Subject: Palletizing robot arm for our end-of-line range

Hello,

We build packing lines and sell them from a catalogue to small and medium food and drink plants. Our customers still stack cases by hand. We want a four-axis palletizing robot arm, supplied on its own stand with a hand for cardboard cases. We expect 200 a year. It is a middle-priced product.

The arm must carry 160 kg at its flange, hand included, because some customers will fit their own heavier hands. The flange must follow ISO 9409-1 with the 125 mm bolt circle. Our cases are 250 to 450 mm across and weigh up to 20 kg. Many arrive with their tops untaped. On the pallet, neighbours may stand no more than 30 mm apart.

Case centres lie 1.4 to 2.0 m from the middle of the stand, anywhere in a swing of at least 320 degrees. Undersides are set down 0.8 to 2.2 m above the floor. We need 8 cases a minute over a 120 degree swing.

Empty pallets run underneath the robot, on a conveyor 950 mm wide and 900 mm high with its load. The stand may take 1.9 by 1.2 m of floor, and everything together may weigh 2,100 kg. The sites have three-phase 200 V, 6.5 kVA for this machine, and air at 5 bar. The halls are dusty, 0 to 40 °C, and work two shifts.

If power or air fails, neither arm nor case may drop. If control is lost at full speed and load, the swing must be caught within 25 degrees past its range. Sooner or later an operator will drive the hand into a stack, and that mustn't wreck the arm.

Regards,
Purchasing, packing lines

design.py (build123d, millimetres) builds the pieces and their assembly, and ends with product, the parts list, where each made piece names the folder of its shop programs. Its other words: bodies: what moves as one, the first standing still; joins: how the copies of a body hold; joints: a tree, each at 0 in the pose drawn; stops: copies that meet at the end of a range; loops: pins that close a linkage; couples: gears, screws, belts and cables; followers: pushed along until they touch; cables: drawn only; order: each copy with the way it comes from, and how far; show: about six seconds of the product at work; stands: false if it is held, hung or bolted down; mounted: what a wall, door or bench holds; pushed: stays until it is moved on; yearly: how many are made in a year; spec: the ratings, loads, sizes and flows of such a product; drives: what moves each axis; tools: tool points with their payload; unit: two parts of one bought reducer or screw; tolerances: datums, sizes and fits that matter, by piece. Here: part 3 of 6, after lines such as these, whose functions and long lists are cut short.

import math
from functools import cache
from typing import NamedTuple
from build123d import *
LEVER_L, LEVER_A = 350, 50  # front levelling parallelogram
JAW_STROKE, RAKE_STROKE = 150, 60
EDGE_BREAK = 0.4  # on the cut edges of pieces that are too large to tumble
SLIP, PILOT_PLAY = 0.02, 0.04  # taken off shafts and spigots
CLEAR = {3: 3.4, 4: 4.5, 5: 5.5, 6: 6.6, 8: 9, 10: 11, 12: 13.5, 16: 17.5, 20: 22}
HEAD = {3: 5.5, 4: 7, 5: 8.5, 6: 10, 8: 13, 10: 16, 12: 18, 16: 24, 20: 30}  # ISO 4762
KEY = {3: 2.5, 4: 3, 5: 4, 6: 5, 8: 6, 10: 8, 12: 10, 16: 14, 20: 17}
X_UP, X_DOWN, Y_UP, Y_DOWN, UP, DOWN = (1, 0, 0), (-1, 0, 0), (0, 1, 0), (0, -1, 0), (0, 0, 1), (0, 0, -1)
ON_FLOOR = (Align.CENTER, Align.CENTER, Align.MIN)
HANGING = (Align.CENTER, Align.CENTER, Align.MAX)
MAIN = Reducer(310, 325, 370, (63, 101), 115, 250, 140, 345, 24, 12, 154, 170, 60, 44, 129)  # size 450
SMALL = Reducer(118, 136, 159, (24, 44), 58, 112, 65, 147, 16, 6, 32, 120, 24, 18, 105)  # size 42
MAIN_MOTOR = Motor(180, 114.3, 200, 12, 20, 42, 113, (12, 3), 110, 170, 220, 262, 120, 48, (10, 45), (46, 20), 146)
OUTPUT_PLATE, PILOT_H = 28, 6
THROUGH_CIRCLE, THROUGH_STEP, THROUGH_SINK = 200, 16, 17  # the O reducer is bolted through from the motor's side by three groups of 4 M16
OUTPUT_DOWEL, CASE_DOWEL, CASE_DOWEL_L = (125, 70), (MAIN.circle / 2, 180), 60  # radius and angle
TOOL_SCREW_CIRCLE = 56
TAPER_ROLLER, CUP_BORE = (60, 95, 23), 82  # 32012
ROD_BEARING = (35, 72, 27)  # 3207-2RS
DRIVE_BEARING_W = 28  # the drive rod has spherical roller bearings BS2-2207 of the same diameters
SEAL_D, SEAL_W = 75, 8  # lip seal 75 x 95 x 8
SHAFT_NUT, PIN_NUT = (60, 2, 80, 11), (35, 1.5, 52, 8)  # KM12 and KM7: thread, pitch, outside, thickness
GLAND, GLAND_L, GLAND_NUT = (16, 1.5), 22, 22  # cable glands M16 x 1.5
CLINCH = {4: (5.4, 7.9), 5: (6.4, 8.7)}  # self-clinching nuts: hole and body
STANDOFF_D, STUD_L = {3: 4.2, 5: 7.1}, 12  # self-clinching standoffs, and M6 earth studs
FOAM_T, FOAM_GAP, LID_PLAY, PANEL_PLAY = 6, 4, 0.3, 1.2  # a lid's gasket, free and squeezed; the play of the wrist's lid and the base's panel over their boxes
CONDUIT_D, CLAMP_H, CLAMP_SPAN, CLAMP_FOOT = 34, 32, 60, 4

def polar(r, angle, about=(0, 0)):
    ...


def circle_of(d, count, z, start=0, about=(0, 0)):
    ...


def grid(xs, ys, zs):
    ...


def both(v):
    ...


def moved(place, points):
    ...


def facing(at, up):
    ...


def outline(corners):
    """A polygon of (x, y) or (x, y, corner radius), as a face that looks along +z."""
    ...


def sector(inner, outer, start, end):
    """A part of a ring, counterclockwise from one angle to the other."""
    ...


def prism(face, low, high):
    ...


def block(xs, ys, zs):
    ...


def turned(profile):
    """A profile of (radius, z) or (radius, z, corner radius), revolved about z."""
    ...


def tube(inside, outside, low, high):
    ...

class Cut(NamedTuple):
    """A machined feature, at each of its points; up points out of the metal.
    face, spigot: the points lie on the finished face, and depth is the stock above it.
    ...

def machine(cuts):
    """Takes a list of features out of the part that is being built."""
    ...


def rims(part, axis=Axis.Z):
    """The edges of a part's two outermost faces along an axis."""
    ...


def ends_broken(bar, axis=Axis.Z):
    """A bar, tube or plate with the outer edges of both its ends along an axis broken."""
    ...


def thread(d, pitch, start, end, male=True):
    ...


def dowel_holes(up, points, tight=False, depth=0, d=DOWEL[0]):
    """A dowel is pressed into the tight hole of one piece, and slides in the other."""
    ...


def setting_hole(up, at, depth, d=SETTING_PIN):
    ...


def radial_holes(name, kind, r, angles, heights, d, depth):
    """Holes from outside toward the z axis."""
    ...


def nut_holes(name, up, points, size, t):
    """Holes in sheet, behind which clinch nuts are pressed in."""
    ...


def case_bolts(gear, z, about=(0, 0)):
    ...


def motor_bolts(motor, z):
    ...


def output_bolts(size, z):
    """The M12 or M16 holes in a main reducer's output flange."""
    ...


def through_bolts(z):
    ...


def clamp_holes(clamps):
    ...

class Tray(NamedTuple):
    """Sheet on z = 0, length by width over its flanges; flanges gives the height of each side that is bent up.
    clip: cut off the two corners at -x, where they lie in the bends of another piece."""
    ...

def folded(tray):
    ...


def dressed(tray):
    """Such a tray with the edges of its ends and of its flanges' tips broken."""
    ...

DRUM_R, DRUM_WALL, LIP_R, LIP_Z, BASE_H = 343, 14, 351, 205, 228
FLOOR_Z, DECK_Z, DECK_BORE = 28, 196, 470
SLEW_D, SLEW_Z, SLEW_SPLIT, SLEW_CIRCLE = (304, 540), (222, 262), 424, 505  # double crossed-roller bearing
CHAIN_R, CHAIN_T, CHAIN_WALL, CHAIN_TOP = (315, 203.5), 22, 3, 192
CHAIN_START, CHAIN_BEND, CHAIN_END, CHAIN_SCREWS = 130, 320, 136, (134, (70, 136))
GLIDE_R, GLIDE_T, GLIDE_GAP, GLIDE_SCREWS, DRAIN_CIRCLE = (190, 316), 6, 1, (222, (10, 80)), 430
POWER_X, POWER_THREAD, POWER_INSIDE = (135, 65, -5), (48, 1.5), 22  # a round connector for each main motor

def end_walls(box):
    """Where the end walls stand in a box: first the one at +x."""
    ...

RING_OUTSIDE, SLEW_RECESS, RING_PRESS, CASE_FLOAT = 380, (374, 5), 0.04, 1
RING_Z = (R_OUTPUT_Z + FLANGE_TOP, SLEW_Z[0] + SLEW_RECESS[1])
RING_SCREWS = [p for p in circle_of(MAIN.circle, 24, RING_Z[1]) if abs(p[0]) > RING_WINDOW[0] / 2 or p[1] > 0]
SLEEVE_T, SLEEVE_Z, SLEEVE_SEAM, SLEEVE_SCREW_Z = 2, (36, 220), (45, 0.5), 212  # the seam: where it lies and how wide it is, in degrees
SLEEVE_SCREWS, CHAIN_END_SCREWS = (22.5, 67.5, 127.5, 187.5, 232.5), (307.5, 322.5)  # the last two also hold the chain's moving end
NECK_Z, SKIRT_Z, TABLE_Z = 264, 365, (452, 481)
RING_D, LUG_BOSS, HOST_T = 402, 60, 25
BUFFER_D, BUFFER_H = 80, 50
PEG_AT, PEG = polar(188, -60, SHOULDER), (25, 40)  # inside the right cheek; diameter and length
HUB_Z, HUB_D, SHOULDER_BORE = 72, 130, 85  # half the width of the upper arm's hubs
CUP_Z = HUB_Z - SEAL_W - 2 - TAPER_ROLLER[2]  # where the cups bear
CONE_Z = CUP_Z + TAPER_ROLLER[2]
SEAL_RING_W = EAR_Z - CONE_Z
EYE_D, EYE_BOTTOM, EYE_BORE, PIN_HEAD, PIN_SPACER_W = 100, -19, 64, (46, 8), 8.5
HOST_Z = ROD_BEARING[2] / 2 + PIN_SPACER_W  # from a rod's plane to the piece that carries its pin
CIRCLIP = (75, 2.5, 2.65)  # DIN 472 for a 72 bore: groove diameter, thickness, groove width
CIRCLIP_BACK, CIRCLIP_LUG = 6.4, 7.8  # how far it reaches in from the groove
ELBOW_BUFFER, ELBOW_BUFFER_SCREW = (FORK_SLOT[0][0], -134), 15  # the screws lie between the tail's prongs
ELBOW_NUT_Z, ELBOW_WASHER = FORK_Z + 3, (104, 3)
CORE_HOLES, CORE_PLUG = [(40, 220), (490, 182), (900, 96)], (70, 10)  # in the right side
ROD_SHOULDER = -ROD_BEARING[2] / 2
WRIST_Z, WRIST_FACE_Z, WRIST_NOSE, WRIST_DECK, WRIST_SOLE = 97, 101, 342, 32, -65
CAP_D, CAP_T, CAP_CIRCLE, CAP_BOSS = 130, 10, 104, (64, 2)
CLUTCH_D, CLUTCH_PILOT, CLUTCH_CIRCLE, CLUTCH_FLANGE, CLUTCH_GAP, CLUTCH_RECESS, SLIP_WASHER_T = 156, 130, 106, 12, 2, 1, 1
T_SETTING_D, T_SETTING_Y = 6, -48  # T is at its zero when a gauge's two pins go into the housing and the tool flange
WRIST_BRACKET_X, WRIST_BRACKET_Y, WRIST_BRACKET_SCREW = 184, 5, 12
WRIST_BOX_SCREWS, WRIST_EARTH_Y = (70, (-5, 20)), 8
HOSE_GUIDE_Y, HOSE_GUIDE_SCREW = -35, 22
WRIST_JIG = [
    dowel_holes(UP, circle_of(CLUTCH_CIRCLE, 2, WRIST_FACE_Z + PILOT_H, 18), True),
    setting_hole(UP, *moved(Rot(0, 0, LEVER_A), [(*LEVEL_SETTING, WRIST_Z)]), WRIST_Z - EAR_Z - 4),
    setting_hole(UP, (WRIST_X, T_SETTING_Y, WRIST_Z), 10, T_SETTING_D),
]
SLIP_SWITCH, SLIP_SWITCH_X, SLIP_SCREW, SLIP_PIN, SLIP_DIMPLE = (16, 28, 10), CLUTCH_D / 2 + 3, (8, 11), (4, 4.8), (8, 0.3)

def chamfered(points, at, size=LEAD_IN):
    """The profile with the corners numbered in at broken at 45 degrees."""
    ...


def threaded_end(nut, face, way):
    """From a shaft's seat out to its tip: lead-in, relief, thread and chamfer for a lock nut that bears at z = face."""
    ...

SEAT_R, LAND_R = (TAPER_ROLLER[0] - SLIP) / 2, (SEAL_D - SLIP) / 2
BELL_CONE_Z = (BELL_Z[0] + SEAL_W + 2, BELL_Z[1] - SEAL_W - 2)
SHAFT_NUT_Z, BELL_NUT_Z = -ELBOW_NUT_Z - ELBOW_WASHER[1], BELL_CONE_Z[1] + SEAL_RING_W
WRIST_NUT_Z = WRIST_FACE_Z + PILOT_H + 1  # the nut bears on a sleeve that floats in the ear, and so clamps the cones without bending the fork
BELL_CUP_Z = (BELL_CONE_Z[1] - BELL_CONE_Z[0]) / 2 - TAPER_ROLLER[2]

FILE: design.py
ELBOW_SHAFT = [*reversed(threaded_end(SHAFT_NUT, SHAFT_NUT_Z, -1)),
               *chamfered([(SEAT_R, CONE_Z), (LAND_R, CONE_Z), (LAND_R, BELL_CONE_Z[0]), (SEAT_R, BELL_CONE_Z[0])], (1, 2)), *threaded_end(SHAFT_NUT, BELL_NUT_Z, 1)]
CAP_Z = -WRIST_FACE_Z - CAP_T
WRIST_SHAFT = [*chamfered([(0, CAP_Z - CAP_BOSS[1]), (CAP_BOSS[0] / 2, CAP_Z - CAP_BOSS[1]), (CAP_BOSS[0] / 2, CAP_Z), (CAP_D / 2, CAP_Z), (CAP_D / 2, -WRIST_FACE_Z),
                           (LAND_R, -WRIST_FACE_Z), (LAND_R, -CONE_Z), (SEAT_R, -CONE_Z)], (1, 3, 6)),
               *threaded_end(SHAFT_NUT, WRIST_NUT_Z, 1)]
WRIST_SHAFT_JIG = [Cut("screw holes", "drill", DOWN, circle_of(CAP_CIRCLE, 6, CAP_Z, 20), CLEAR[8], CAP_T)]
LINK_PIN_NUT_Z, DRIVE_PIN_NUT_Z = HOST_Z + HOST_T, HUB_Z


def pin_profile(bearing, nut_face, head_end=None):
    """A rod pin about its rod's plane: the head toward -z, the nut toward +z."""
    r, face = (PIN_HEAD[0] - SLIP) / 2, -ROD_SHOULDER - bearing
    end = head_end or face - PIN_HEAD[1]
    return [*chamfered([(0, end), (r, end), (r, face), ((ROD_BEARING[0] - SLIP) / 2, face)], (1, 2)), *threaded_end(PIN_NUT, nut_face, 1)]


def spanner_holes(profile, up):
    """A pin spanner holds a shaft by these while its nut is tightened."""
    end = (max if up == UP else min)(z for _, z in profile)
    return [Cut("spanner holes", "blind", up, grid(both(12.5), [0], [end]), 6, 6)]


def ring_profile(inside, outside, length):
    return chamfered([(inside / 2, 0), (outside / 2, 0), (outside / 2, length), (inside / 2, length)], (0, 1, 2, 3), 0.5)


def collared_profile(inside, outside, length, collar, wide, lead=0.5):
    """A spacer with a collar in its middle, which keeps it within reach of its lead-in until the shaft is in."""
    low, high = (length - wide) / 2, (length + wide) / 2
    points = chamfered([(inside / 2, 0), (outside / 2, 0), (outside / 2, low), (collar / 2, low), (collar / 2, high), (outside / 2, high), (outside / 2, length), (inside / 2, length)], (1, 3, 4, 6), 0.5)
    return chamfered(points, (0, len(points) - 1), lead)


LINK_PIN = pin_profile(ROD_BEARING[2], LINK_PIN_NUT_Z)
CRANK_PIN = pin_profile(DRIVE_BEARING_W, DRIVE_PIN_NUT_Z)
TAIL_PIN = pin_profile(DRIVE_BEARING_W, DRIVE_PIN_NUT_Z, -HUB_Z)
SEAL_RING = ring_profile(TAPER_ROLLER[0] + 0.05, SEAL_D - SLIP, SEAL_RING_W)
WRIST_SLEEVE = ring_profile(TAPER_ROLLER[0] + 0.05, SEAL_D - SLIP, WRIST_NUT_Z - CONE_Z)
# Spacer and shim set the preload. Each is turned long, and ground to the gap measured between the cones of its own hub, less 0.03; it goes in and out through a fitted cup.
FITTING_STOCK = 0.45  # on each face
CONE_SPACER = collared_profile(TAPER_ROLLER[0] + 0.2, 70, 2 * CUP_Z, CUP_BORE - 2, 20, 1.5)
CONE_SHIM = ring_profile(TAPER_ROLLER[0] + 0.2, 70, 2 * BELL_CUP_Z)
PIN_SPACER = collared_profile(ROD_BEARING[0] + 0.1, 44, PIN_SPACER_W, EYE_BORE - 1, PIN_SPACER_W - 2 * (CIRCLIP[2] + 0.6))  # its collar stands clear of the circlip, either way round
CLUTCH_NOSE = HOST_T - 2 * CLUTCH_RECESS - PILOT_H - CLUTCH_GAP
CLUTCH_RING = chamfered([(42, -CLUTCH_NOSE), (CLUTCH_PILOT / 2 - 0.2, -CLUTCH_NOSE), (CLUTCH_PILOT / 2 - 0.2, 0), (CLUTCH_D / 2, 0), (CLUTCH_D / 2, CLUTCH_FLANGE), (42, CLUTCH_FLANGE)], (1, 4, 5))
CLUTCH_JIG = [
    Cut("screw holes", "drill", UP, circle_of(CLUTCH_CIRCLE, 10, CLUTCH_FLANGE), CLEAR[8], CLUTCH_FLANGE + CLUTCH_NOSE),
    dowel_holes(UP, [(x, y, CLUTCH_FLANGE) for x, y, _ in WRIST_JIG[0].at], False, CLUTCH_FLANGE + CLUTCH_NOSE),
    *radial_holes("dimples for the slip switch", "blind", CLUTCH_D / 2, (LEVER_A, LEVER_A + 180), [CLUTCH_RECESS + SLIP_SWITCH[2] / 2], *SLIP_DIMPLE),  # two, as the ring fits either way round
]
# Tool flange to ISO 9409-1-125-6-M10; its face is z = 0. The pilot is free for 9 mm under the screws' heads.
TOOL_D, TOOL_T, TOOL_CIRCLE, TOOL_PILOT, TOOL_RECESS, TOOL_DOWEL = 160, 28, 125, 80, 19, (*polar(62.5, 0), 0)
TOOL_SPIGOT_R = (SMALL.pilot_d - PILOT_PLAY) / 2

TOOL_FLANGE = chamfered([(0, TOOL_RECESS), (TOOL_PILOT / 2, TOOL_RECESS), (TOOL_PILOT / 2, 0), (TOOL_D / 2, 0), (TOOL_D / 2, TOOL_T), (TOOL_SPIGOT_R, TOOL_T),
                         (TOOL_SPIGOT_R, TOOL_T + PILOT_H), (0, TOOL_T + PILOT_H)], (2, 3, 4, 6))
TOOL_JIG = [
    Cut("reducer screw holes", "drill", DOWN, circle_of(TOOL_SCREW_CIRCLE, 6, TOOL_RECESS), CLEAR[10], TOOL_T - TOOL_RECESS),
    Cut("hand screws", "tap", DOWN, circle_of(TOOL_CIRCLE, 6, 0, 30), 10, TOOL_T),
    dowel_holes(DOWN, [TOOL_DOWEL], True),
    setting_hole(X_DOWN, (-TOOL_D / 2, 0, TOOL_T / 2), 10, T_SETTING_D),
]


def drilled(profile, holes):
    with BuildPart() as part:
        add(turned(profile))
        machine(holes)
    return part.part


def make_elbow_shaft():
    return drilled(ELBOW_SHAFT, spanner_holes(ELBOW_SHAFT, UP))


def make_wrist_shaft():
    return drilled(WRIST_SHAFT, WRIST_SHAFT_JIG)


def make_link_pin():
    return drilled(LINK_PIN, spanner_holes(LINK_PIN, DOWN))


def make_crank_pin():
    return drilled(CRANK_PIN, spanner_holes(CRANK_PIN, DOWN))


def make_tail_pin():
    return drilled(TAIL_PIN, spanner_holes(TAIL_PIN, DOWN))


def make_seal_ring():
    return turned(SEAL_RING)


def make_wrist_sleeve():
    return turned(WRIST_SLEEVE)


def make_elbow_washer():
    return tube(SHAFT_NUT[0] + 0.5, ELBOW_WASHER[0], 0, ELBOW_WASHER[1])


def make_cone_spacer():
    return turned(CONE_SPACER)


def make_cone_shim():
    return turned(CONE_SHIM)


def make_pin_spacer():
    return turned(PIN_SPACER)


def make_slip_washer():
    return tube(CLUTCH_PILOT + 0.4, CLUTCH_D - 2, 0, SLIP_WASHER_T)


def make_collision_clamp_ring():
    return drilled(CLUTCH_RING, CLUTCH_JIG)


def make_tool_flange():
    return drilled(TOOL_FLANGE, TOOL_JIG)


# The wrist box lies with its back on z = 0: x across the robot, y up, z forward. It is a channel with two end walls welded in, and its lid closes on a gasket.
WBOX_L, WBOX_H, WBOX_DEEP, WBOX_T, WBOX_Y, WBOX_GASKET = 236, 122, 94, 2, 40, 10
WRIST_BOX = Tray(WBOX_L, WBOX_H, WBOX_T, 2, {"+y": WBOX_DEEP, "-y": WBOX_DEEP})
WBOX_END = Tray(WBOX_DEEP - WBOX_T, WBOX_H - 2 * WBOX_T, WBOX_T, 2, {}, WRIST_BOX.radius)
WRIST_LID = Tray(WBOX_L + 2 * WBOX_T, WBOX_H + 2 * WBOX_T + LID_PLAY, WBOX_T, 2, {"+y": 30, "-y": 30})
WBOX_FRONT, WBOX_LID_SCREW, WBOX_INLET, INLET_THREAD = WBOX_DEEP + FOAM_GAP + WBOX_T, (90, 80), (WBOX_L / 2, 30, 56), (40, 1.5)
HAND_LEADS, MOTOR_LEADS = grid((38, 68), [-WBOX_H / 2], [45]), grid((85, 55), [35], [WBOX_T])
SLIP_LEAD = (-82, 42, WBOX_T)
TERMINAL_AT, TERMINAL_SCREW, LID_STUD = (-55, 8), 40, (20, 25)
WBOX_CUTS = [
    Cut("screw holes", "drill", UP, grid(both(WRIST_BOX_SCREWS[0]), [y - WBOX_Y for y in WRIST_BOX_SCREWS[1]], [WBOX_T]), CLEAR[6], WBOX_T),
    Cut("terminal screw holes", "drill", DOWN, grid([TERMINAL_AT[0] + x for x in both(TERMINAL_SCREW)], [TERMINAL_AT[1]], [0]), CLEAR[4], WBOX_T),
    Cut("motor leads", "drill", UP, MOTOR_LEADS, GLAND[0] + 0.5, WBOX_T),
    Cut("slip switch lead", "drill", UP, [SLIP_LEAD], GLAND[0] + 0.5, WBOX_T),
    Cut("earth hole", "drill", UP, [(0, WRIST_EARTH_Y - WBOX_Y, WBOX_T)], CLEAR[6], WBOX_T),
    Cut("hand leads", "drill", Y_DOWN, HAND_LEADS, GLAND[0] + 0.5, WBOX_T),
    *(nut_holes("lid screws", (0, way, 0), grid(both(WBOX_LID_SCREW[0]), [way * WBOX_H / 2], [WBOX_LID_SCREW[1]]), 4, WBOX_T) for way in (1, -1)),
]
INLET_WALL_CUTS = [Cut("conduit inlet", "drill", DOWN, moved(end_walls(WRIST_BOX)[0].inverse(), [WBOX_INLET]), INLET_THREAD[0] + 0.5, WBOX_T)]
WLID_CUTS = [
    *(Cut("screw holes", "drill", (0, way, 0), grid(both(WBOX_LID_SCREW[0]), [way * WRIST_LID.width / 2], [WBOX_FRONT - WBOX_LID_SCREW[1]]), CLEAR[4], WBOX_T) for way in (1, -1)),
    Cut("earth stud", "drill", UP, [(*LID_STUD, WBOX_T)], 6, WBOX_T),
]


def make_wrist_box():
    with BuildPart() as part:
        add(folded(WRIST_BOX))
        machine(WBOX_CUTS)
    return part.part


def make_wrist_box_end():
    return folded(WBOX_END)


def make_wrist_inlet_wall():
    with BuildPart() as part:
        add(folded(WBOX_END))
        machine(INLET_WALL_CUTS)
    return part.part


def make_wrist_box_lid():
    with BuildPart() as part:
        add(folded(WRIST_LID))
        machine(WLID_CUTS)
    return part.part


# The hose guide hangs from the wrist's nose into the hand's drum, close to the T axis; the hand's two leads are tied down its front. Its origin is between its screws
HOSE_GUIDE_T, HOSE_GUIDE_L, HOSE_GUIDE_W, HOSE_GUIDE_HEAD = 4, 138, 36, (64, 22)
HOSE_GUIDE_CUTS = [
    Cut("screw holes", "drill", UP, grid(both(HOSE_GUIDE_SCREW), [0], [HOSE_GUIDE_T]), CLEAR[6], HOSE_GUIDE_T),
    Cut("tie holes", "drill", UP, grid(both(11), (-85, -115), [HOSE_GUIDE_T]), 5, HOSE_GUIDE_T),
]


def make_hose_guide():
    (head, high), stem = (v / 2 for v in HOSE_GUIDE_HEAD), HOSE_GUIDE_W / 2
    side = [(stem, -HOSE_GUIDE_L, 12), (stem, -high, 5), (head, -high, 5), (head, high, 5)]
    return plate(side + [(-x, y, r) for x, y, r in reversed(side)], HOSE_GUIDE_T, HOSE_GUIDE_CUTS)


# The conduit bracket lies on the wrist's left side and reaches back and up to its clamp.
BRACKET_T, BRACKET_CLAMP = 6, (-39, 66, -18)
BRACKET_SIDE = [(-30, -14, 5), (30, -14, 5), (30, 30, 10), (-2, 108, 8), (-52, 108, 8), (-70, 28, 8), (-30, 14, 5)]
BRACKET_CUTS = [Cut("screw holes", "drill", UP, grid(both(WRIST_BRACKET_SCREW), [0], [BRACKET_T]), CLEAR[6], BRACKET_T)]
BRACKET_JIG = [Cut("clamp screws", "tap", DOWN, clamp_holes([(*BRACKET_CLAMP[:2], 0, -BRACKET_CLAMP[2])]), 6, BRACKET_T)]


def make_conduit_bracket():
    with BuildPart() as part:
        extrude(outline(BRACKET_SIDE), BRACKET_T)
        machine(BRACKET_CUTS + BRACKET_JIG)
    return part.part


# ================================================================ case hand; its origin is the tool flange's face
# It takes cases of 230 to 500 mm and up to 25 kg. The thin green jaw is the datum, and goes next to the cases on the pallet. It is run slowly to the case's width by its position sensor,
# and its rod lock stops it within 2 mm; the controller then reads its place to 0.1, and shifts pick and place by the rest.
# Only the rake's jaw closes and opens, at 4 bar. The rake is drawn back before the case is set down. If the air fails, both rod locks close and check valves hold the rake.
SPACER_H, SPACER_BORE, SPACER_ROOM = 88, 60, (100, 14)
HAND_PLATE = (400, 560, 12)
RAIL, RAIL_X = (40, 80, 740), 180
RAIL_TOP = -SPACER_H - HAND_PLATE[2]
RAIL_BOTTOM = RAIL_TOP - RAIL[1]
RAIL_SLOT, RAIL_VOID, RAIL_WEB, RAIL_SCREW_Y = (8, 4, 16, 11), (22, 34), 3, (-250, -120, 120, 250)
GUIDE, GUIDE_PITCH, GUIDE_BLOCK, BLOCK_SCREW, GUIDE_H = (15, 620), 120, (34, 57), 13, 28  # size 15 profile rail; each jaw has two blocks on each rail
GUIDE_SCREW_Y = [GUIDE_PITCH * (k - 2.5) for k in range(6)]
CARRIAGE, CARRIAGE_Y, CARRIAGE_Z, BLOCK_Y = (420, 110, 80, 8), 265, RAIL_BOTTOM - GUIDE_H, (181, 239)
PLATE_L, PLATE_H, PLATE_T, PLATE_RIM = 460, 375, 5, 28
PLATE_Z = CARRIAGE_Z - PLATE_H / 2
STRIP_W, STRIP_T, STRIP_X, STRIP_SCREW_Z = 105, 10, (-172, -60, 60, 172), (-22, -58)
PAD_H, PAD_T = 292, 10  # the pads stand 2 proud of the carriages, and no screw comes through those
CLAMP_CYL, CLAMP_CYL_X, CLAMP_CYL_Y, CLAMP_CYL_SCREWS = (64, 50, 20), 110, (-70, 205), (22, (-55, 100))  # square, bore, rod
CLAMP_CYL_Z = RAIL_TOP - CLAMP_CYL[0] / 2
YOKE_Y, YOKE_T, YOKE_FOOT, YOKE_BRIDGE, YOKE_SCREW = 230, 20, 50, (22, 38), 14
DRUM_D, DRUM_H, DRUM_T, DRUM_CORNER, DRUM_HOLE = 380, 103, 2, 10, 166
# In the drum, hose and signal lead are a bonded twin of 3.3 m that stands on edge and lies like a clock spring: its inner end is on the wrist's guide, its outer end
# in the drum's two glands. Over T's 440 degrees it goes from 3.1 turns at a mean radius of 170 to 4.3 at 122. It slides on a floor that hides the screws' heads.
SPIRAL_R, SPIRAL_TURN, LEAD_D = (104, 180), 1335, 8
DRUM_GLANDS, DRUM_GLAND_Z, DRUM_FLOOR_T, DRUM_FLOOR_SCREWS = (195, 262), 84, 6, [(0, y) for y in both(110)]
END_COVER_LEG, END_COVER_T, END_SCREW_Y = 45, 2, 348
HAND_DOWELS = both(TOOL_CIRCLE / 2)  # between spacer and plate
VALVE_AT, VALVE, VALVE_SCREW = (-45, -242), (130, 52, 56), 76
REGULATOR_Y, REGULATOR_SCREW = (-200, -30), 32
RAKE_PIVOT, RAKE_SHAFT_D, RAKE_SHAFT_L, RAKE_COLLAR = (-340, -445), 16, 236, (34, 13)
RAKE_BAR, RAKE_BAR_AT, RAKE_PIN = (25, 404), (-40, -42), (-RAKE_STROKE / 2, RAKE_STROKE / 2)
RAKE_BAR_WALL, RAKE_BAR_R = 2.5, 3  # it is a square tube
FINGER_D, FINGER_PITCH, FINGER_TIP, FINGER_BEND = 12, 76, (-155, -145), 25
FINGER_X = [FINGER_PITCH * (k - 2.5) for k in range(6)]
RAKE_ARM_X, RAKE_ARM_T, RAKE_LEVER_T, PIVOT_BLOCK_X, BUSH_D = 88, 20, 12, 67.6, 20
RAKE_CYL, TRUNNION_Z, TRUNNION_D, TRUNNION_X, TRUNNION_T = (56, 40, 16), -335, 12, 34.4, 12  # square, bore, rod
PLATE_FACE = -CARRIAGE_Y - PLATE_T
PIVOT_SCREW_Z, TRUNNION_SCREW_Z = (-8, 34), both(22)

CYL_SCREWS = [(s * (x - CLAMP_CYL_X), s * y) for s in (1, -1) for x in both(CLAMP_CYL_SCREWS[0]) for y in CLAMP_CYL_SCREWS[1]]
HAND_SPACER = chamfered([(SPACER_ROOM[0] / 2, -SPACER_H), (TOOL_D / 2, -SPACER_H), (TOOL_D / 2, 0), ((TOOL_PILOT - PILOT_PLAY) / 2, 0), ((TOOL_PILOT - PILOT_PLAY) / 2, PILOT_H),
                         (SPACER_BORE / 2, PILOT_H), (SPACER_BORE / 2, -SPACER_ROOM[1]), (SPACER_ROOM[0] / 2, -SPACER_ROOM[1])], (1, 2, 4))
HAND_SPACER_JIG = [Cut("screw holes", "drill", UP, circle_of(TOOL_CIRCLE, 6, 0, 30), CLEAR[10], SPACER_H), dowel_holes(UP, [TOOL_DOWEL])]
HAND_SPACER_DOWELS = [dowel_holes(DOWN, grid(HAND_DOWELS, [0], [-SPACER_H]), True)]
HAND_PLATE_CUTS = [
    Cut("flange screw holes", "drill", DOWN, circle_of(TOOL_CIRCLE, 6, 0, 30), CLEAR[10], HAND_PLATE[2]),
    Cut("rail screw holes", "drill", UP, grid(both(RAIL_X), RAIL_SCREW_Y, [HAND_PLATE[2]]), CLEAR[8], HAND_PLATE[2]),
]
HAND_PLATE_JIG = [
    Cut("cylinder screw holes", "drill", UP, [(*p, HAND_PLATE[2]) for p in CYL_SCREWS], CLEAR[6], HAND_PLATE[2]),
    Cut("floor screws", "tap", UP, [(*p, HAND_PLATE[2]) for p in DRUM_FLOOR_SCREWS], 6, HAND_PLATE[2]),
    Cut("valve screws", "tap", UP, grid([VALVE_AT[0] + x for x in both(VALVE_SCREW)], [VALVE_AT[1]], [HAND_PLATE[2]]), 5, HAND_PLATE[2]),
    dowel_holes(UP, grid(HAND_DOWELS, [0], [HAND_PLATE[2]]), False, HAND_PLATE[2]),
]
DRUM_JIG = [
    Cut("screw holes", "drill", UP, [(*p, DRUM_T) for p in CYL_SCREWS + DRUM_FLOOR_SCREWS], CLEAR[6], DRUM_T),
    *radial_holes("glands", "drill", DRUM_D / 2, DRUM_GLANDS, [DRUM_GLAND_Z], GLAND[0] + 0.5, DRUM_T + 1),
]
DRUM_FLOOR_CUTS = [Cut("room for the heads", "drill", UP, [(*p, DRUM_FLOOR_T) for p in CYL_SCREWS], HEAD[6] + 2, DRUM_FLOOR_T)]
DRUM_FLOOR_JIG = [Cut("screw holes", "sink", UP, [(*p, DRUM_FLOOR_T) for p in DRUM_FLOOR_SCREWS], CLEAR[6], DRUM_FLOOR_T, 14)]
RAIL_JIG = [
    Cut("plate screws", "tap", UP, grid([0], RAIL_SCREW_Y, [RAIL[1] / 2]), 8, 15),
    Cut("guide screws", "tap", DOWN, grid([0], GUIDE_SCREW_Y, [-RAIL[1] / 2]), 4, 12),
    Cut("cover screws", "tap", DOWN, grid([0], both(END_SCREW_Y), [-RAIL[1] / 2]), 6, 12),
    Cut("regulator screws", "tap", X_DOWN, grid([-RAIL[0] / 2], [y + s for y in REGULATOR_Y for s in both(REGULATOR_SCREW)], [0]), 5, (RAIL[0] - RAIL_VOID[0]) / 2),
]
# The carriage is an angle with its corner on x: one leg along y, the other along z.
CARRIAGE_JIG = [
    Cut("guide screw holes", "drill", UP, grid([x + s for x in both(RAIL_X) for s in both(BLOCK_SCREW)], [CARRIAGE_Y - y + s for y in BLOCK_Y for s in both(BLOCK_SCREW)], [CARRIAGE[3]]), CLEAR[4], CARRIAGE[3]),
    Cut("yoke screw holes", "drill", UP, grid([x + s for x in both(CLAMP_CYL_X) for s in both(YOKE_SCREW)], [CARRIAGE_Y - YOKE_Y - YOKE_T / 2], [CARRIAGE[3]]), CLEAR[6], CARRIAGE[3]),
    Cut("plate screws", "tap", Y_DOWN, grid(STRIP_X, [0], [-z for z in STRIP_SCREW_Z]), 6, CARRIAGE[3]),
]
YOKE_CUTS = [Cut("rod hole", "drill", UP, [(-CLAMP_CYL_X, CLAMP_CYL_Z - CARRIAGE_Z, YOKE_T)], CLEAR[16], YOKE_T)]
YOKE_JIG = [Cut("carriage screws", "tap", Y_DOWN, grid([x + s for x in both(CLAMP_CYL_X) for s in both(YOKE_SCREW)], [0], [YOKE_T / 2]), 6, 14)]
SIDE_PLATE = Tray(PLATE_L, PLATE_H, PLATE_T, 7, {"+x": PLATE_RIM, "-x": PLATE_RIM})
SIDE_PLATE_CUTS = [Cut("screw holes", "drill", UP, grid(STRIP_X, [PLATE_H / 2 + z for z in STRIP_SCREW_Z], [PLATE_T]), CLEAR[6], PLATE_T)]
SIDE_PLATE_JIG = [
    Cut("pivot block screws", "sink", DOWN, grid(both(PIVOT_BLOCK_X), [RAKE_PIVOT[1] + z - PLATE_Z for z in PIVOT_SCREW_Z], [0]), CLEAR[6], PLATE_T, 13.5),
    Cut("bracket screws", "sink", DOWN, grid(both(TRUNNION_X), [TRUNNION_Z + z - PLATE_Z for z in TRUNNION_SCREW_Z], [0]), CLEAR[6], PLATE_T, 13.5),
]
STRIP_CUTS = [Cut("screw holes", "drill", UP, grid([0], [PLATE_H / 2 + z for z in STRIP_SCREW_Z], [STRIP_T]), CLEAR[6], STRIP_T)]
END_COVER = Tray(HAND_PLATE[0], RAIL[1] + 2 * END_COVER_T + 0.4, END_COVER_T, 2, {"+y": END_COVER_LEG, "-y": END_COVER_LEG})
END_COVER_Y = RAIL[2] / 2 + 5
END_COVER_CUTS = [Cut(name, "drill", Y_UP, grid(xs, [END_COVER.width / 2], [END_COVER_Y - END_SCREW_Y]), CLEAR[6], END_COVER_T) for name, xs in (("screw holes", both(RAIL_X)), ("middle hole", [0]))]
# The rake's plates are drawn from the side about its shaft: x is the hand's y, y is up.
BAR_TOP = RAKE_BAR_AT[1] + RAKE_BAR[0] / 2
RAKE_BAR_JIG = [Cut("finger holes", "drill", Y_UP, grid(FINGER_X, [RAKE_BAR[0] / 2], [0]), FINGER_D + 0.2, RAKE_BAR[0])]
RAKE_ARM_SIDE = [(-49, BAR_TOP), (-31, BAR_TOP), (19, -19, 17), (19, 19, 17), (-16, 19, 16), (-49, -14, 8)]
RAKE_ARM_JIG = [Cut("shaft hole", "ream", UP, [(0, 0, RAKE_ARM_T)], RAKE_SHAFT_D, RAKE_ARM_T), Cut("set screw", "tap", Y_UP, [(0, 19, RAKE_ARM_T / 2)], 6, 13)]
RAKE_LEVER_SIDE = [(-49, BAR_TOP), (-31, BAR_TOP), (15, -14, 13), (15, 12, 13), (-28, 46, 11), (-43, 35, 11), (-43, 0, 30), (-49, -18, 10)]
RAKE_LEVER_CUTS = [Cut("shaft hole", "drill", UP, [(0, 0, RAKE_LEVER_T)], RAKE_SHAFT_D + 1, RAKE_LEVER_T)]
RAKE_LEVER_JIG = [Cut("pin hole", "ream", UP, [(*RAKE_PIN, RAKE_LEVER_T)], 10.05, RAKE_LEVER_T)]
PIVOT_REACH = PLATE_FACE - RAKE_PIVOT[0]
PIVOT_BLOCK_SIDE = [(-20, -20, 19), (PIVOT_REACH, -20), (PIVOT_REACH, 48), (PIVOT_REACH - 24, 48, 6), (-20, 14, 19)]
PIVOT_BLOCK_JIG = [Cut("bush seat", "ream", UP, [(0, 0, RAKE_ARM_T)], BUSH_D, RAKE_ARM_T), Cut("plate screws", "tap", X_UP, grid([PIVOT_REACH], PIVOT_SCREW_Z, [RAKE_ARM_T / 2]), 6, 17)]
TRUNNION_REACH = PIVOT_REACH - RAKE_PIN[0]
TRUNNION_SIDE = [(-18, -36, 6), (TRUNNION_REACH, -36), (TRUNNION_REACH, 36), (-18, 36, 6)]
TRUNNION_JIG = [Cut("trunnion hole", "ream", UP, [(0, 0, TRUNNION_T)], TRUNNION_D + 0.05, TRUNNION_T), Cut("plate screws", "tap", X_UP, grid([TRUNNION_REACH], TRUNNION_SCREW_Z, [TRUNNION_T / 2]), 6, 17)]
RAKE_SHAFT = chamfered([(0, 0), ((RAKE_SHAFT_D - 0.04) / 2, 0), ((RAKE_SHAFT_D - 0.04) / 2, RAKE_SHAFT_L), (0, RAKE_SHAFT_L)], (1, 2))


def make_hand_spacer():
    return drilled(HAND_SPACER, HAND_SPACER_JIG + HAND_SPACER_DOWELS)


def hand_plate_blank():
    with BuildPart() as part:
        with BuildSketch():
            RectangleRounded(*HAND_PLATE[:2], 8)
            for y, wide in ((198, 124), (-165, 56)):
                with Locations((0, y)):
                    RectangleRounded(260, wide, 15, mode=Mode.SUBTRACT)
            with Locations((100, -235)):
                RectangleRounded(80, 50, 15, mode=Mode.SUBTRACT)  # hoses go down here
        extrude(amount=HAND_PLATE[2])
    return part.part


def make_hand_plate():
    with BuildPart() as part:
        add(hand_plate_blank())
        chamfer(rims(part), EDGE_BREAK)
        machine(HAND_PLATE_CUTS + HAND_PLATE_JIG)
    return part.part


def make_hose_drum():
    r, hole = DRUM_D / 2, DRUM_HOLE / 2
    return drilled([(hole, 0), (r, 0, DRUM_CORNER + DRUM_T), (r, DRUM_H), (r - DRUM_T, DRUM_H), (r - DRUM_T, DRUM_T, DRUM_CORNER), (hole, DRUM_T)], DRUM_JIG)


def make_drum_floor():
    with BuildPart() as part:
        add(tube(DRUM_HOLE, DRUM_D - 2 * (DRUM_T + DRUM_CORNER), 0, DRUM_FLOOR_T))
        machine(DRUM_FLOOR_CUTS + DRUM_FLOOR_JIG)
    return part.part


def rail_section():
    """Outline and voids of the hand's rail, as (x, z): two T-slots in each side, a cross in the middle, and a cell in each corner."""
    x, z = RAIL[0] / 2, RAIL[1] / 2
    mouth, lip, wide, deep = RAIL_SLOT
    slot = lambda at: [(x, at - mouth / 2), (x - lip, at - mouth / 2), (x - lip, at - wide / 2), (x - deep, at - wide / 2), (x - deep, at + wide / 2), (x - lip, at + wide / 2), (x - lip, at + mouth / 2), (x, at + mouth / 2)]
    side = [(x - 1, -z), (x, 1 - z), *slot(-z / 2), *slot(z / 2), (x, z - 1), (x - 1, z)]
    a, b, c, e = RAIL_VOID[0] / 2, (z - wide) / 2 - RAIL_WEB, x - deep - RAIL_WEB, RAIL_VOID[1] / 2
    cross = [(c, -e), (c, -b), (a, -b), (a, b), (c, b), (c, e)]
    low = (z + wide) / 2 + RAIL_WEB
    cell = [(x - deep - 1, low), (x - RAIL_WEB, low), (x - RAIL_WEB, z - RAIL_WEB), (x - deep - 1, z - RAIL_WEB)]
    return side + [(-p, -q) for p, q in side], [cross + [(-p, -q) for p, q in cross], *([(p * i, q * k) for p, q in cell][::i * k] for i in both(1) for k in both(1))]


def hand_rail_blank():
    outer, voids = rail_section()
    with BuildPart() as part:
        with BuildSketch(Plane.XZ):
            Polygon(*outer, align=None)
            for void in voids:
                Polygon(*void, align=None, mode=Mode.SUBTRACT)
        extrude(amount=RAIL[2] / 2, both=True)
    return part.part


def make_hand_rail():
    with BuildPart() as part:
        add(ends_broken(hand_rail_blank(), Axis.Y))
        machine(RAIL_JIG)
    return part.part


def carriage_blank():
    length, wide, high, t = CARRIAGE
    with BuildPart() as part:
        with BuildSketch(Plane.YZ):
            Polygon((0, 0), (wide, 0), (wide, t), (t, t), (t, high), (0, high), align=None)
        extrude(amount=length / 2, both=True)
    return part.part


def make_carriage():
    with BuildPart() as part:
        add(ends_broken(carriage_blank(), Axis.X))
        machine(CARRIAGE_JIG)
    return part.part


def plate(corners, t, cuts):
    with BuildPart() as part:
        extrude(outline(corners), t)
        machine(cuts)
    return part.part


def make_yoke():
    a, b, top = CLAMP_CYL_X - YOKE_FOOT / 2, CLAMP_CYL_X + YOKE_FOOT / 2, CLAMP_CYL_Z - CARRIAGE_Z + 22
    low, high = YOKE_BRIDGE
    return plate([(-b, 0), (-a, 0), (-a, low, 6), (a, low, 6), (a, 0), (b, 0), (b, high, 6), (-a, high, 6), (-a, top, 12), (-b, top, 12)], YOKE_T, YOKE_CUTS + YOKE_JIG)


def make_side_plate():
    with BuildPart() as part:
        add(dressed(SIDE_PLATE))
        machine(SIDE_PLATE_CUTS + SIDE_PLATE_JIG)
    return part.part


def clamp_plate_blank():
    with BuildPart() as part:
        with BuildSketch():
            RectangleRounded(STRIP_W, PLATE_H, 3)
        extrude(amount=STRIP_T)
    return part.part


def make_clamp_plate():
    with BuildPart() as part:
        add(clamp_plate_blank())
        chamfer(rims(part), EDGE_BREAK)
        machine(STRIP_CUTS)
    return part.part


def make_grip_pad():
    with BuildPart() as part:
        with BuildSketch():
            RectangleRounded(STRIP_W, PAD_H, 3)
        extrude(amount=PAD_T)
    return part.part


def make_end_cover():
    with BuildPart() as part:
        add(dressed(END_COVER))
        machine(END_COVER_CUTS)
    return part.part


def rake_bar_blank():
    with BuildPart() as part:
        with BuildSketch(Plane.YZ):
            RectangleRounded(RAKE_BAR[0], RAKE_BAR[0], RAKE_BAR_R)
            RectangleRounded(RAKE_BAR[0] - 2 * RAKE_BAR_WALL, RAKE_BAR[0] - 2 * RAKE_BAR_WALL, RAKE_BAR_R - RAKE_BAR_WALL, mode=Mode.SUBTRACT)
        extrude(amount=RAKE_BAR[1] / 2, both=True)
    return part.part


def make_rake_bar():
    with BuildPart() as part:
        add(rake_bar_blank())
        chamfer(rims(part, Axis.X), EDGE_BREAK)
        machine(RAKE_BAR_JIG)
    return part.part


def make_rake_finger():
    with BuildPart() as part:
        with BuildLine(Plane.YZ) as path:
            FilletPolyline((RAKE_BAR_AT[0] + RAKE_BAR[0] / 2, RAKE_BAR_AT[1]), (FINGER_TIP[0], RAKE_BAR_AT[1]), FINGER_TIP, radius=FINGER_BEND)
        with BuildSketch(Plane(path.line @ 0, z_dir=path.line % 0)):
            Circle(FINGER_D / 2)
        sweep()
        chamfer([part.edges().sort_by(Axis.Z)[0], part.edges().sort_by(Axis.Y)[-1]], 1)
    return part.part


def make_rake_arm():
    return plate(RAKE_ARM_SIDE, RAKE_ARM_T, RAKE_ARM_JIG)


def make_rake_lever():
    return plate(RAKE_LEVER_SIDE, RAKE_LEVER_T, RAKE_LEVER_CUTS + RAKE_LEVER_JIG)


def make_pivot_block():
    return plate(PIVOT_BLOCK_SIDE, RAKE_ARM_T, PIVOT_BLOCK_JIG)


def make_trunnion_bracket():
    return plate(TRUNNION_SIDE, TRUNNION_T, TRUNNION_JIG)


def make_rake_shaft():
    return turned(RAKE_SHAFT)


# ================================================================ bought parts, drawn simply to their sizes
RUN = 0.05  # between the fixed and the moving part of a unit


@cache
def cap_screw(d, length):
    r, head = d / 2, HEAD[d] / 2
    with BuildPart() as part:
        add(turned([(0, -length), (r - 0.6, -length), (r, 0.6 - length), (r, 0), (head, 0), (head, 0.9 * d), (head - 0.1 * d, d), (0, d)]))
        with BuildSketch(Plane.XY.offset(d)):
            RegularPolygon(KEY[d] / 2, 6, major_radius=False)
        extrude(amount=-0.55 * d, mode=Mode.SUBTRACT)
    return part.part


def hex_socket(profile, key, top, deep):
    with BuildPart() as part:
        add(turned(profile))
        with BuildSketch(Plane.XY.offset(top)):
            RegularPolygon(key / 2, 6, major_radius=False)
        extrude(amount=-deep, mode=Mode.SUBTRACT)
    return part.part


def make_stop_pin():
    """A shoulder screw: its shoulder holds the stop block down."""
    return hex_socket([(0, -45), (4.4, -45), (5, -44.4), (5, 0), (6.5, 0), (6.5, 30), (10, 30), (10, 39), (9, 40), (0, 40)], 8, 40, 6)


def make_sunk_screw():
    return hex_socket([(0, -20), (2.4, -20), (3, -19.4), (3, -3.72), (6.72, 0), (0, 0)], 4, 0, 2.6)


def make_set_screw():
    return hex_socket([(0, -10), (2.4, -10), (3, -9.4), (3, 0), (0, 0)], 3, 0, 3.9)


@cache
def hex_nut(d, across, thick):
    with BuildPart() as part:
        with BuildSketch():
            RegularPolygon(across / 2, 6, major_radius=False)
            Circle(d / 2, mode=Mode.SUBTRACT)
        extrude(amount=thick)
    return part.part


@cache
def clinch_nut(d):
    hole, body = (v / 2 for v in CLINCH[d])
    return turned([(d / 2, -0.9), (hole, -0.9), (hole, 0), (body, 0), (body, 2), (d / 2, 2)])


@cache
def dowel(d, length):
    return turned(chamfered([(0, 0), (d / 2, 0), (d / 2, length), (0, length)], (1, 2), d / 10))


def make_earth_stud():
    with BuildPart() as part:
        Cylinder(3, STUD_L, align=ON_FLOOR)
    return part.part


def foam_frame(length, width, strip):
    with BuildPart() as part:
        with BuildSketch():
            Rectangle(length, width)
            Rectangle(length - 2 * strip, width - 2 * strip, mode=Mode.SUBTRACT)
        extrude(amount=FOAM_T)
    return part.part


def make_nut_cap():
    r = PIN_NUT[2] / 2 - SLIP
    return turned([(r, 0), (37, 0), (37, 3), (r + 3, 4), (r + 2, 14, 3), (0, 14), (0, 12), (r, 12)])


def make_peg():
    r, length = PEG[0] / 2, PEG[1]
    return hex_socket([(0, -12), (3.4, -12), (4, -11.4), (4, 0), (r, 0), (r, length - 1), (r - 1, length), (0, length)], 6, length, 6)


def make_shaft_collar():
    outside, wide = RAKE_COLLAR
    with BuildPart() as part:
        add(tube(RAKE_SHAFT_D - 0.04, outside, 0, wide))
        add(block((0, outside), both(0.8), (0, wide)), mode=Mode.SUBTRACT)
    return part.part


@cache
def o_ring(bore, cord):
    with BuildPart() as part:
        Torus((bore + cord) / 2, cord / 2)
    return part.part


@cache
def lock_nut(nut):
    d, _, outside, thick = nut
    with BuildPart() as part:
        add(turned([(d / 2, 0), (outside / 2, 0), (outside / 2, thick - 2), (outside / 2 - 3, thick), (d / 2, thick)]))
        with PolarLocations(outside / 2, 4):
            Box(6, 7, thick, align=ON_FLOOR, mode=Mode.SUBTRACT)
    return part.part


def cycloid_pack(gear):
    """Radius and z of the discs and main bearings, which run in the case."""
    return (gear.output_d + gear.case_d) / 4, gear.flange[0] / 2, gear.flange[1] - 6


def reducer_case(gear, end_float=RUN):
    r, (pack, low, high) = gear.output_d / 2 + RUN, cycloid_pack(gear)
    case, flange = gear.case_d / 2, gear.flange_d / 2
    with BuildPart() as part:
        add(turned(chamfered([(r, 5), (case, 5), (case, gear.flange[0]), (flange, gear.flange[0]), (flange, gear.flange[1]), (case, gear.flange[1]), (case, gear.spigot_end), (r, gear.spigot_end),
                              (r, high + end_float), (pack + RUN, high + end_float), (pack + RUN, low - end_float), (r, low - end_float)], (1, 6), 1)))
        with Locations(*case_bolts(gear, gear.flange[0])):
            Cylinder(CLEAR[gear.bolt] / 2, gear.flange[1] - gear.flange[0], align=ON_FLOOR, mode=Mode.SUBTRACT)
        root, cord, z = CASE_RINGS[gear]
        add(tube(root, gear.case_d + 2, z - 0.675 * cord, z + 0.675 * cord), mode=Mode.SUBTRACT)
        if gear is MAIN:
            machine([dowel_holes(UP, [(*polar(*CASE_DOWEL), gear.flange[1])], True, gear.flange[1] - gear.flange[0])])
    return part.part


CASE_RINGS = {MAIN: (318.6, 4, 107), SMALL: (133, 2, 51)}  # groove of the case's O-ring: root, cord, z
OUTPUT_PORTS = [dowel_holes(DOWN, [(*polar(*OUTPUT_DOWEL), 0)], True), Cut("grease way", "drill", DOWN, [(0, 0, PILOT_H + 1)], 10, 4)]
OUTPUT_TAPS = [Cut("M12", "tap", DOWN, output_bolts(12, 0), 12, 25), Cut("M16", "tap", DOWN, output_bolts(16, 0), 16, 30), *OUTPUT_PORTS]
THROUGH_HOLES = [Cut("seats", "bore", UP, through_bolts(MAIN.length), HEAD[16] + 2, THROUGH_SINK), Cut("holes", "drill", UP, through_bolts(MAIN.length - THROUGH_SINK), CLEAR[16], MAIN.length - THROUGH_SINK), *OUTPUT_PORTS]
T_OUTPUT_TAPS = [Cut("M10", "tap", DOWN, circle_of(TOOL_SCREW_CIRCLE, 6, 0), 10, 19)]


def pinion_span(gear):
    """The input gear's z at its tip, at the end of its teeth and at its mouth."""
    return gear.flange[0] / 3 + 4, gear.flange[0] * 0.6 + 12, gear.motor_face - 8


def reducer_output(gear, holes):
    r, (pack, low, high), teeth = gear.output_d / 2, cycloid_pack(gear), pinion_span(gear)[1] - 2
    bore, mesh = gear.sleeve_d / 2 + 2, gear.pinion_d / 2 + 0.5
    with BuildPart() as part:
        add(turned([(0, PILOT_H + 1), (gear.pilot_d / 2, PILOT_H + 1), (gear.pilot_d / 2, 0), (r, 0), (r, low), (pack, low), (pack, high), (r, high), (r, gear.spigot_end - 2),
                    (gear.rear_d / 2, gear.spigot_end - 2), (gear.rear_d / 2, gear.length), (bore, gear.length), (bore, teeth), (mesh, teeth), (mesh, PILOT_H + 4), (0, PILOT_H + 4)]))
        machine(holes)
    return part.part


def gear_screw_seat(gear, motor):
    """z of the input gear's screw, which enters the motor's shaft by 1.8 diameters."""
    d, length = motor.gear_screw
    return gear.motor_face - motor.shaft_l + 1.8 * d - length


@cache
def input_gear(gear, motor):
    (tip, teeth, mouth), shaft_end, d = pinion_span(gear), gear.motor_face - motor.shaft_l, motor.gear_screw[0]
    seat, head, hole = gear_screw_seat(gear, motor), HEAD[d] / 2 + 0.5, CLEAR[d] / 2
    with BuildPart() as part:
        add(turned([(head, tip), (gear.pinion_d / 2, tip), (gear.pinion_d / 2, teeth), (gear.sleeve_d / 2, teeth), (gear.sleeve_d / 2, mouth), (motor.shaft_d / 2 + 0.01, mouth),
                    (motor.shaft_d / 2 + 0.01, shaft_end), (hole, shaft_end), (hole, seat), (head, seat)]))
        add(block((0, motor.shaft_d / 2 + motor.key[1] + 0.3), both(motor.key[0] / 2 + 0.01), (shaft_end + 2, mouth)), mode=Mode.SUBTRACT)
    return part.part


def shaft_tap(motor):
    return [Cut("gear screw", "tap", DOWN, [(0, 0, -motor.shaft_l)], motor.gear_screw[0], 2.4 * motor.gear_screw[0])]


def socket_z(motor):
    return (motor.stator_end + motor.brake_end) / 2


@cache
def motor_stator(motor):
    half, bore, nose = motor.square / 2, motor.rotor_d / 2 + 0.6, motor.shaft_d / 2 + RUN
    with BuildPart() as part:
        with BuildSketch():
            RectangleRounded(motor.square, motor.square, half / 7)
        extrude(amount=motor.plate)
        with BuildSketch(Plane.XY.offset(motor.plate)):
            RegularPolygon(half - 3, 8, major_radius=False, rotation=22.5)
            with PolarLocations(motor.circle / 2, 4, 45):
                Circle(HEAD[motor.bolt] / 2 + motor.square / 18, mode=Mode.SUBTRACT)
            with PolarLocations(half - 3, 4):
                Rectangle(half / 15, half / 2, mode=Mode.SUBTRACT)
        extrude(amount=motor.stator_end - motor.plate)
        with BuildSketch(Plane.XY.offset(0.55 * motor.stator_end)):  # the seam between front bracket and core
            Circle(motor.square)
            RegularPolygon(half - 4.5, 8, major_radius=False, rotation=22.5, mode=Mode.SUBTRACT)
        extrude(amount=2, mode=Mode.SUBTRACT)
        Cylinder(motor.spigot_d / 2, 3, align=HANGING)
        add(turned([(0, -3), (nose, -3), (nose, motor.plate), (bore, motor.plate), (bore, motor.stator_end), (0, motor.stator_end)]), mode=Mode.SUBTRACT)
        with Locations(*motor_bolts(motor, 0)):
            Cylinder(CLEAR[motor.bolt] / 2, motor.plate, align=ON_FLOOR, mode=Mode.SUBTRACT)
    return part.part


@cache
def motor_rotor(motor):
    r, core, rear = motor.shaft_d / 2, motor.rotor_d / 2, motor.shaft_d / 3
    with BuildPart() as part:
        add(turned([(0, -motor.shaft_l), (r - 1, -motor.shaft_l), (r, 1 - motor.shaft_l), (r, motor.plate + RUN), (core, motor.plate + RUN), (core, motor.stator_end - RUN),
                    (rear, motor.stator_end - RUN), (rear, motor.brake_end + 12), (0, motor.brake_end + 12)]))
        add(block((0, r + motor.key[1]), both(motor.key[0] / 2), (4 - motor.shaft_l, -0.35 * motor.shaft_l)))
        machine(shaft_tap(motor))
    return part.part

@cache
def motor_brake(motor):
    half = motor.square / 2
    with BuildPart() as part:
        with BuildSketch(Plane.XY.offset(motor.stator_end)):
            RegularPolygon(half - 3, 8, major_radius=False, rotation=22.5)
            with PolarLocations(motor.circle / 2, 4, 45):
                Circle(HEAD[motor.bolt] / 2 + motor.square / 18, mode=Mode.SUBTRACT)
        extrude(amount=motor.brake_end - motor.stator_end)
        for x, d in [(0, motor.socket_d), *[motor.brake_socket] * bool(motor.brake_socket)]:
            add(block((-0.55 * motor.socket_d, x + 0.55 * d), (-1.12 * half, 0), (motor.stator_end, motor.brake_end)))
            with Locations(facing((x, -1.12 * half, socket_z(motor)), Y_DOWN)):
                Cylinder(d / 2, d / 3, align=ON_FLOOR)
        if motor.tie_circle:
            with Locations(*circle_of(motor.tie_circle, 4, motor.brake_end, 45)):
                Cylinder(5, 6, align=ON_FLOOR)
        with Locations((0, 0, motor.stator_end)):
            Cylinder(motor.shaft_d / 3 + RUN, motor.length, align=ON_FLOOR, mode=Mode.SUBTRACT)
    return part.part


ENCODER_SOCKET = 14


@cache
def motor_encoder(motor):
    r, shaft, high = motor.encoder_d / 2, motor.shaft_d / 3 + 0.5, motor.length - motor.brake_end
    with BuildPart() as part:
        add(turned([(shaft, motor.brake_end), (r + 3, motor.brake_end), (r, motor.length, r / 7), (0, motor.length), (0, motor.brake_end + 14), (shaft, motor.brake_end + 14)]))
        with Locations(*circle_of(motor.encoder_d, 4, motor.brake_end, 45)):  # the cover's ribs and screws
            Cylinder(r / 9, 0.6 * high, align=ON_FLOOR)
            Cylinder(r / 14, 0.6 * high + r / 15, align=ON_FLOOR)
        add(block(both(11), (-r - 8, -r / 2), (motor.length - 28, motor.length - 4)))
        with Locations(facing((0, -r - 8, motor.length - 16), Y_DOWN)):
            Cylinder(ENCODER_SOCKET / 2, 8, align=ON_FLOOR)
    return part.part


def socket_places(motor):
    """Where the power plug and the encoder plug sit."""
    return facing((0, -0.56 * motor.square, socket_z(motor)), Y_DOWN), facing((0, -motor.encoder_d / 2 - 8, motor.length - 16), Y_DOWN)


BRAKE_SOCKET, BRAKE_PLUG_D = Pos(MAIN_MOTOR.brake_socket[0], 0, 0) * socket_places(MAIN_MOTOR)[0], MAIN_MOTOR.brake_socket[1]


def socket_thread(place, d, length):
    return thread(d, 1, *moved(place, [(0, 0, length), (0, 0, 0)]))


def plug_length(d):
    return min(2.4 * d, 86)


@cache
def plug(d):
    """A round plug with a coupling nut of thread d."""
    r, end = d / 2, plug_length(d)
    return turned([(r, 0), (1.28 * r, 0), (1.28 * r, 0.33 * end), (1.05 * r, 0.35 * end), (1.05 * r, 0.7 * end), (0.7 * r, end), (0, end), (0, 0.7 * d), (r, 0.7 * d)])


POWER_PLUG_L = 14 + plug_length(POWER_THREAD[0])


def make_power_connector(key):
    """A panel socket, with its plug on it."""
    r = POWER_THREAD[0] / 2
    with BuildPart() as part:
        add(turned([(0, -POWER_INSIDE), (r, -POWER_INSIDE), (r, 0), (31, 0), (31, 4), (r, 4), (r, 14), (30, 14), (30, 42), (25, 44), (25, 74), (17, POWER_PLUG_L), (0, POWER_PLUG_L)]))
        with PolarLocations(r, 1, key):
            Box(6, 4, 14, align=ON_FLOOR)
    return part.part


def make_controller_power_plug(key):
    with BuildPart() as part:
        add(plug(MAIN_MOTOR.socket_d))
        with PolarLocations(MAIN_MOTOR.socket_d / 2, 1, key):
            Box(6, 4, 20, align=ON_FLOOR)
    return part.part


def chain_band(half):
    outer, inner = CHAIN_R
    bend = (outer - inner) / 2
    with BuildSketch() as sketch:
        with BuildLine():
            for side in both(half):
                CenterArc((0, 0), outer + side, CHAIN_START, CHAIN_BEND - CHAIN_START)
                CenterArc(polar(inner + bend, CHAIN_BEND), bend + side, CHAIN_BEND, 180)
                CenterArc((0, 0), inner - side, CHAIN_END, CHAIN_BEND - CHAIN_END)
            for r, angle in ((outer, CHAIN_START), (inner, CHAIN_END)):
                Line(polar(r - half, angle), polar(r + half, angle))
        make_face()
    return sketch.face()


CHAIN_TAPS = radial_holes("fixed end", "tap", DRUM_R - DRUM_WALL, CHAIN_SCREWS[:1], CHAIN_SCREWS[1], 6, 7)


def make_cable_chain():
    low, (angle, heights) = FLOOR_Z + GLIDE_T, CHAIN_SCREWS
    with BuildPart() as part:
        add(prism(chain_band(CHAIN_T / 2), low, CHAIN_TOP))
        add(prism(sector(CHAIN_R[0], DRUM_R - DRUM_WALL, angle - 3, angle + 3), heights[0] - 15, heights[1] + 15))
        add(prism(chain_band(CHAIN_T / 2 - CHAIN_WALL), low + CHAIN_WALL, CHAIN_TOP - CHAIN_WALL), mode=Mode.SUBTRACT)
        machine(CHAIN_TAPS)
    return part.part


CHAIN_END_T = 4


def make_chain_end():
    r, low, span = RING_OUTSIDE / 2 + SLEEVE_T, CHAIN_TOP + 0.5, (CHAIN_END_SCREWS[0] - 4, CHAIN_END_SCREWS[1] + 4)
    with BuildPart() as part:
        add(prism(sector(r, r + CHAIN_END_T, *span), low, SLEEVE_Z[1]))
        add(prism(sector(r, CHAIN_R[1] + CHAIN_T / 2, *span), low, low + CHAIN_END_T))
        machine(radial_holes("screw holes", "drill", r + CHAIN_END_T, CHAIN_END_SCREWS, [SLEEVE_SCREW_Z], CLEAR[6], CHAIN_END_T + 1))
    return part.part


def slew_race(shift):
    r, (low, high) = SLEW_SPLIT / 2 + shift, SLEW_Z
    return [(r, low + 6), (r + 5, low + 11), (r, low + 16), (r, high - 16), (r + 5, high - 11), (r, high - 6)]


SLEW_CBORE, SLEW_PORT_A = 13, 22.5
SLEW_PORT = [Cut("grease port", "tap", (*polar(1, SLEW_PORT_A), 0), [(*polar(SLEW_D[1] / 2, SLEW_PORT_A), 245)], 6, 8)]


def make_slewing_outer_ring():
    r, (low, high) = SLEW_SPLIT / 2 + RUN, SLEW_Z
    return drilled([(r, low), *slew_race(RUN), (r, high), (SLEW_D[1] / 2 - 1, high), (SLEW_D[1] / 2, high - 1), (SLEW_D[1] / 2, low + 1), (SLEW_D[1] / 2 - 1, low)],
                   [Cut("", "bore", UP, circle_of(SLEW_CIRCLE, 24, high), 20, SLEW_CBORE), Cut("", "drill", UP, circle_of(SLEW_CIRCLE, 24, high), CLEAR[12], high - low), *SLEW_PORT])


def make_slewing_inner_ring():
    r, (low, high) = SLEW_SPLIT / 2, SLEW_Z
    recess = SLEW_RECESS[0] / 2
    return drilled([(SLEW_D[0] / 2, RING_Z[1]), (recess, RING_Z[1]), (recess, low), (r, low), *slew_race(0), (r, high), (r - 20, high), (r - 20, NECK_Z), (SLEW_D[0] / 2, NECK_Z)],
                   [Cut("", "drill", UP, [(x, y, NECK_Z) for x, y, _ in RING_SCREWS], CLEAR[12], NECK_Z - RING_Z[1])])


def make_bearing_cup():
    return turned([(CUP_BORE / 2, 0), (TAPER_ROLLER[1] / 2, 0), (TAPER_ROLLER[1] / 2, 17.5), (45, 17.5)])


def make_bearing_cone():
    return turned([(TAPER_ROLLER[0] / 2, 0), (CUP_BORE / 2 - RUN, 0), (45 - RUN, 17.5), (40, TAPER_ROLLER[2]), (TAPER_ROLLER[0] / 2, TAPER_ROLLER[2])])


def make_lip_seal():
    r, out = SEAL_D / 2, TAPER_ROLLER[1] / 2
    return turned([(r, 2), (r + 2, 0.5), (r + 3, 5.5), (out - 2, 5.5), (out - 2, 0), (out, 0), (out, SEAL_W), (r + 1, SEAL_W), (r, 5)])


@cache
def bearing_ring(width, inner):
    """A ring of a rod's bearing, standing on z = 0."""
    r, face = 27 + RUN * (not inner), ROD_BEARING[0 if inner else 1] / 2
    rows = [p for z in (width / 2 - 6, width / 2 + 6) for p in ((r, z - 3), (r + 3, z), (r, z + 3))]
    return turned([(r, 0), *rows, (r, width), (face, width), (face, 0)])


def make_circlip():
    r, shift = CIRCLIP[0] / 2, 2
    with BuildPart() as part:
        with BuildSketch():
            Circle(r)
            with Locations((shift, 0)):
                Circle(r - CIRCLIP_BACK + shift, mode=Mode.SUBTRACT)
            add(sector(r - CIRCLIP_LUG, r - 1, -25, 25))
            with Locations((r, 0)):
                Rectangle(3 * CIRCLIP_LUG, 14, mode=Mode.SUBTRACT)
            with Locations(*[polar(r - 4.5, angle) for angle in both(19)]):
                Circle(1.5, mode=Mode.SUBTRACT)
        extrude(amount=CIRCLIP[1])
    return part.part


def make_core_plug():
    r, deep = CORE_PLUG[0] / 2, CORE_PLUG[1]
    return turned([(0, -deep), (r, -deep, 2), (r, 0), (r - 1.5, 0), (r - 1.5, 1.5 - deep), (0, 1.5 - deep)])


def make_lifting_eye():
    with BuildPart() as part:
        add(turned([(0, -30), (10, -30), (10, 0), (20, 0), (20, 6), (10, 14), (0, 14)]))
        with Locations((0, 0, 35)):
            Torus(28, 8 - RUN, rotation=(90, 0, 0))
        add(block(both(30), both(30), (-8, 0)) - Cylinder(10, 20), mode=Mode.SUBTRACT)
    return part.part


def make_round_buffer():
    return turned([(0, -18), (6, -18), (6, 0), (BUFFER_D / 2, 0), (BUFFER_D / 2, BUFFER_H, 4), (0, BUFFER_H)])


def make_elbow_buffer():
    with BuildPart() as part:
        Box(30, 130, 22, align=ON_FLOOR)
        fillet(part.edges().filter_by(Axis.Y).group_by(Axis.Z)[-1], 4)
        with Locations(*grid([0], both(ELBOW_BUFFER_SCREW), [22])):
            CounterBoreHole(CLEAR[6] / 2, 5.5, 14)
    return part.part


def make_conduit_clamp():
    with BuildPart() as part:
        with BuildSketch(Plane.YZ):
            Rectangle(CLAMP_SPAN + 14, CLAMP_FOOT, align=(Align.CENTER, Align.MIN))
            Rectangle(26, CLAMP_H, align=(Align.CENTER, Align.MIN))
            with Locations((0, CLAMP_H)):
                Circle(CONDUIT_D / 2 + 5)
                Circle(CONDUIT_D / 2 + 1.5, mode=Mode.SUBTRACT)
        extrude(amount=10, both=True)
        with Locations(*grid([0], both(CLAMP_SPAN / 2), [0])):
            Cylinder(CLEAR[6] / 2, CLAMP_FOOT, align=ON_FLOOR, mode=Mode.SUBTRACT)
    return part.part


ELBOW_AXIS, ELBOW_MOUTH, ELBOW_STUB = 24, 42, 12


def make_conduit_elbow():
    """Its threaded stub points to -z, and the conduit comes in along -x."""
    r = CONDUIT_D / 2 + 4
    with BuildPart() as part:
        Cylinder(INLET_THREAD[0] / 2, ELBOW_STUB, align=HANGING)
        add(turned([(0, 0), (r + 2, 0), (r + 2, ELBOW_AXIS + r + 1, 14), (0, ELBOW_AXIS + r + 1)]))
        with Locations(facing((0, 0, ELBOW_AXIS), X_UP)):
            Cylinder(r, ELBOW_MOUTH, align=ON_FLOOR)
            Cylinder(CONDUIT_D / 2 + 0.5, ELBOW_MOUTH, align=ON_FLOOR, mode=Mode.SUBTRACT)
        add(turned([(0, -ELBOW_STUB), (15, -ELBOW_STUB), (15, ELBOW_AXIS + 10), (0, ELBOW_AXIS + 10)]), mode=Mode.SUBTRACT)
    return part.part
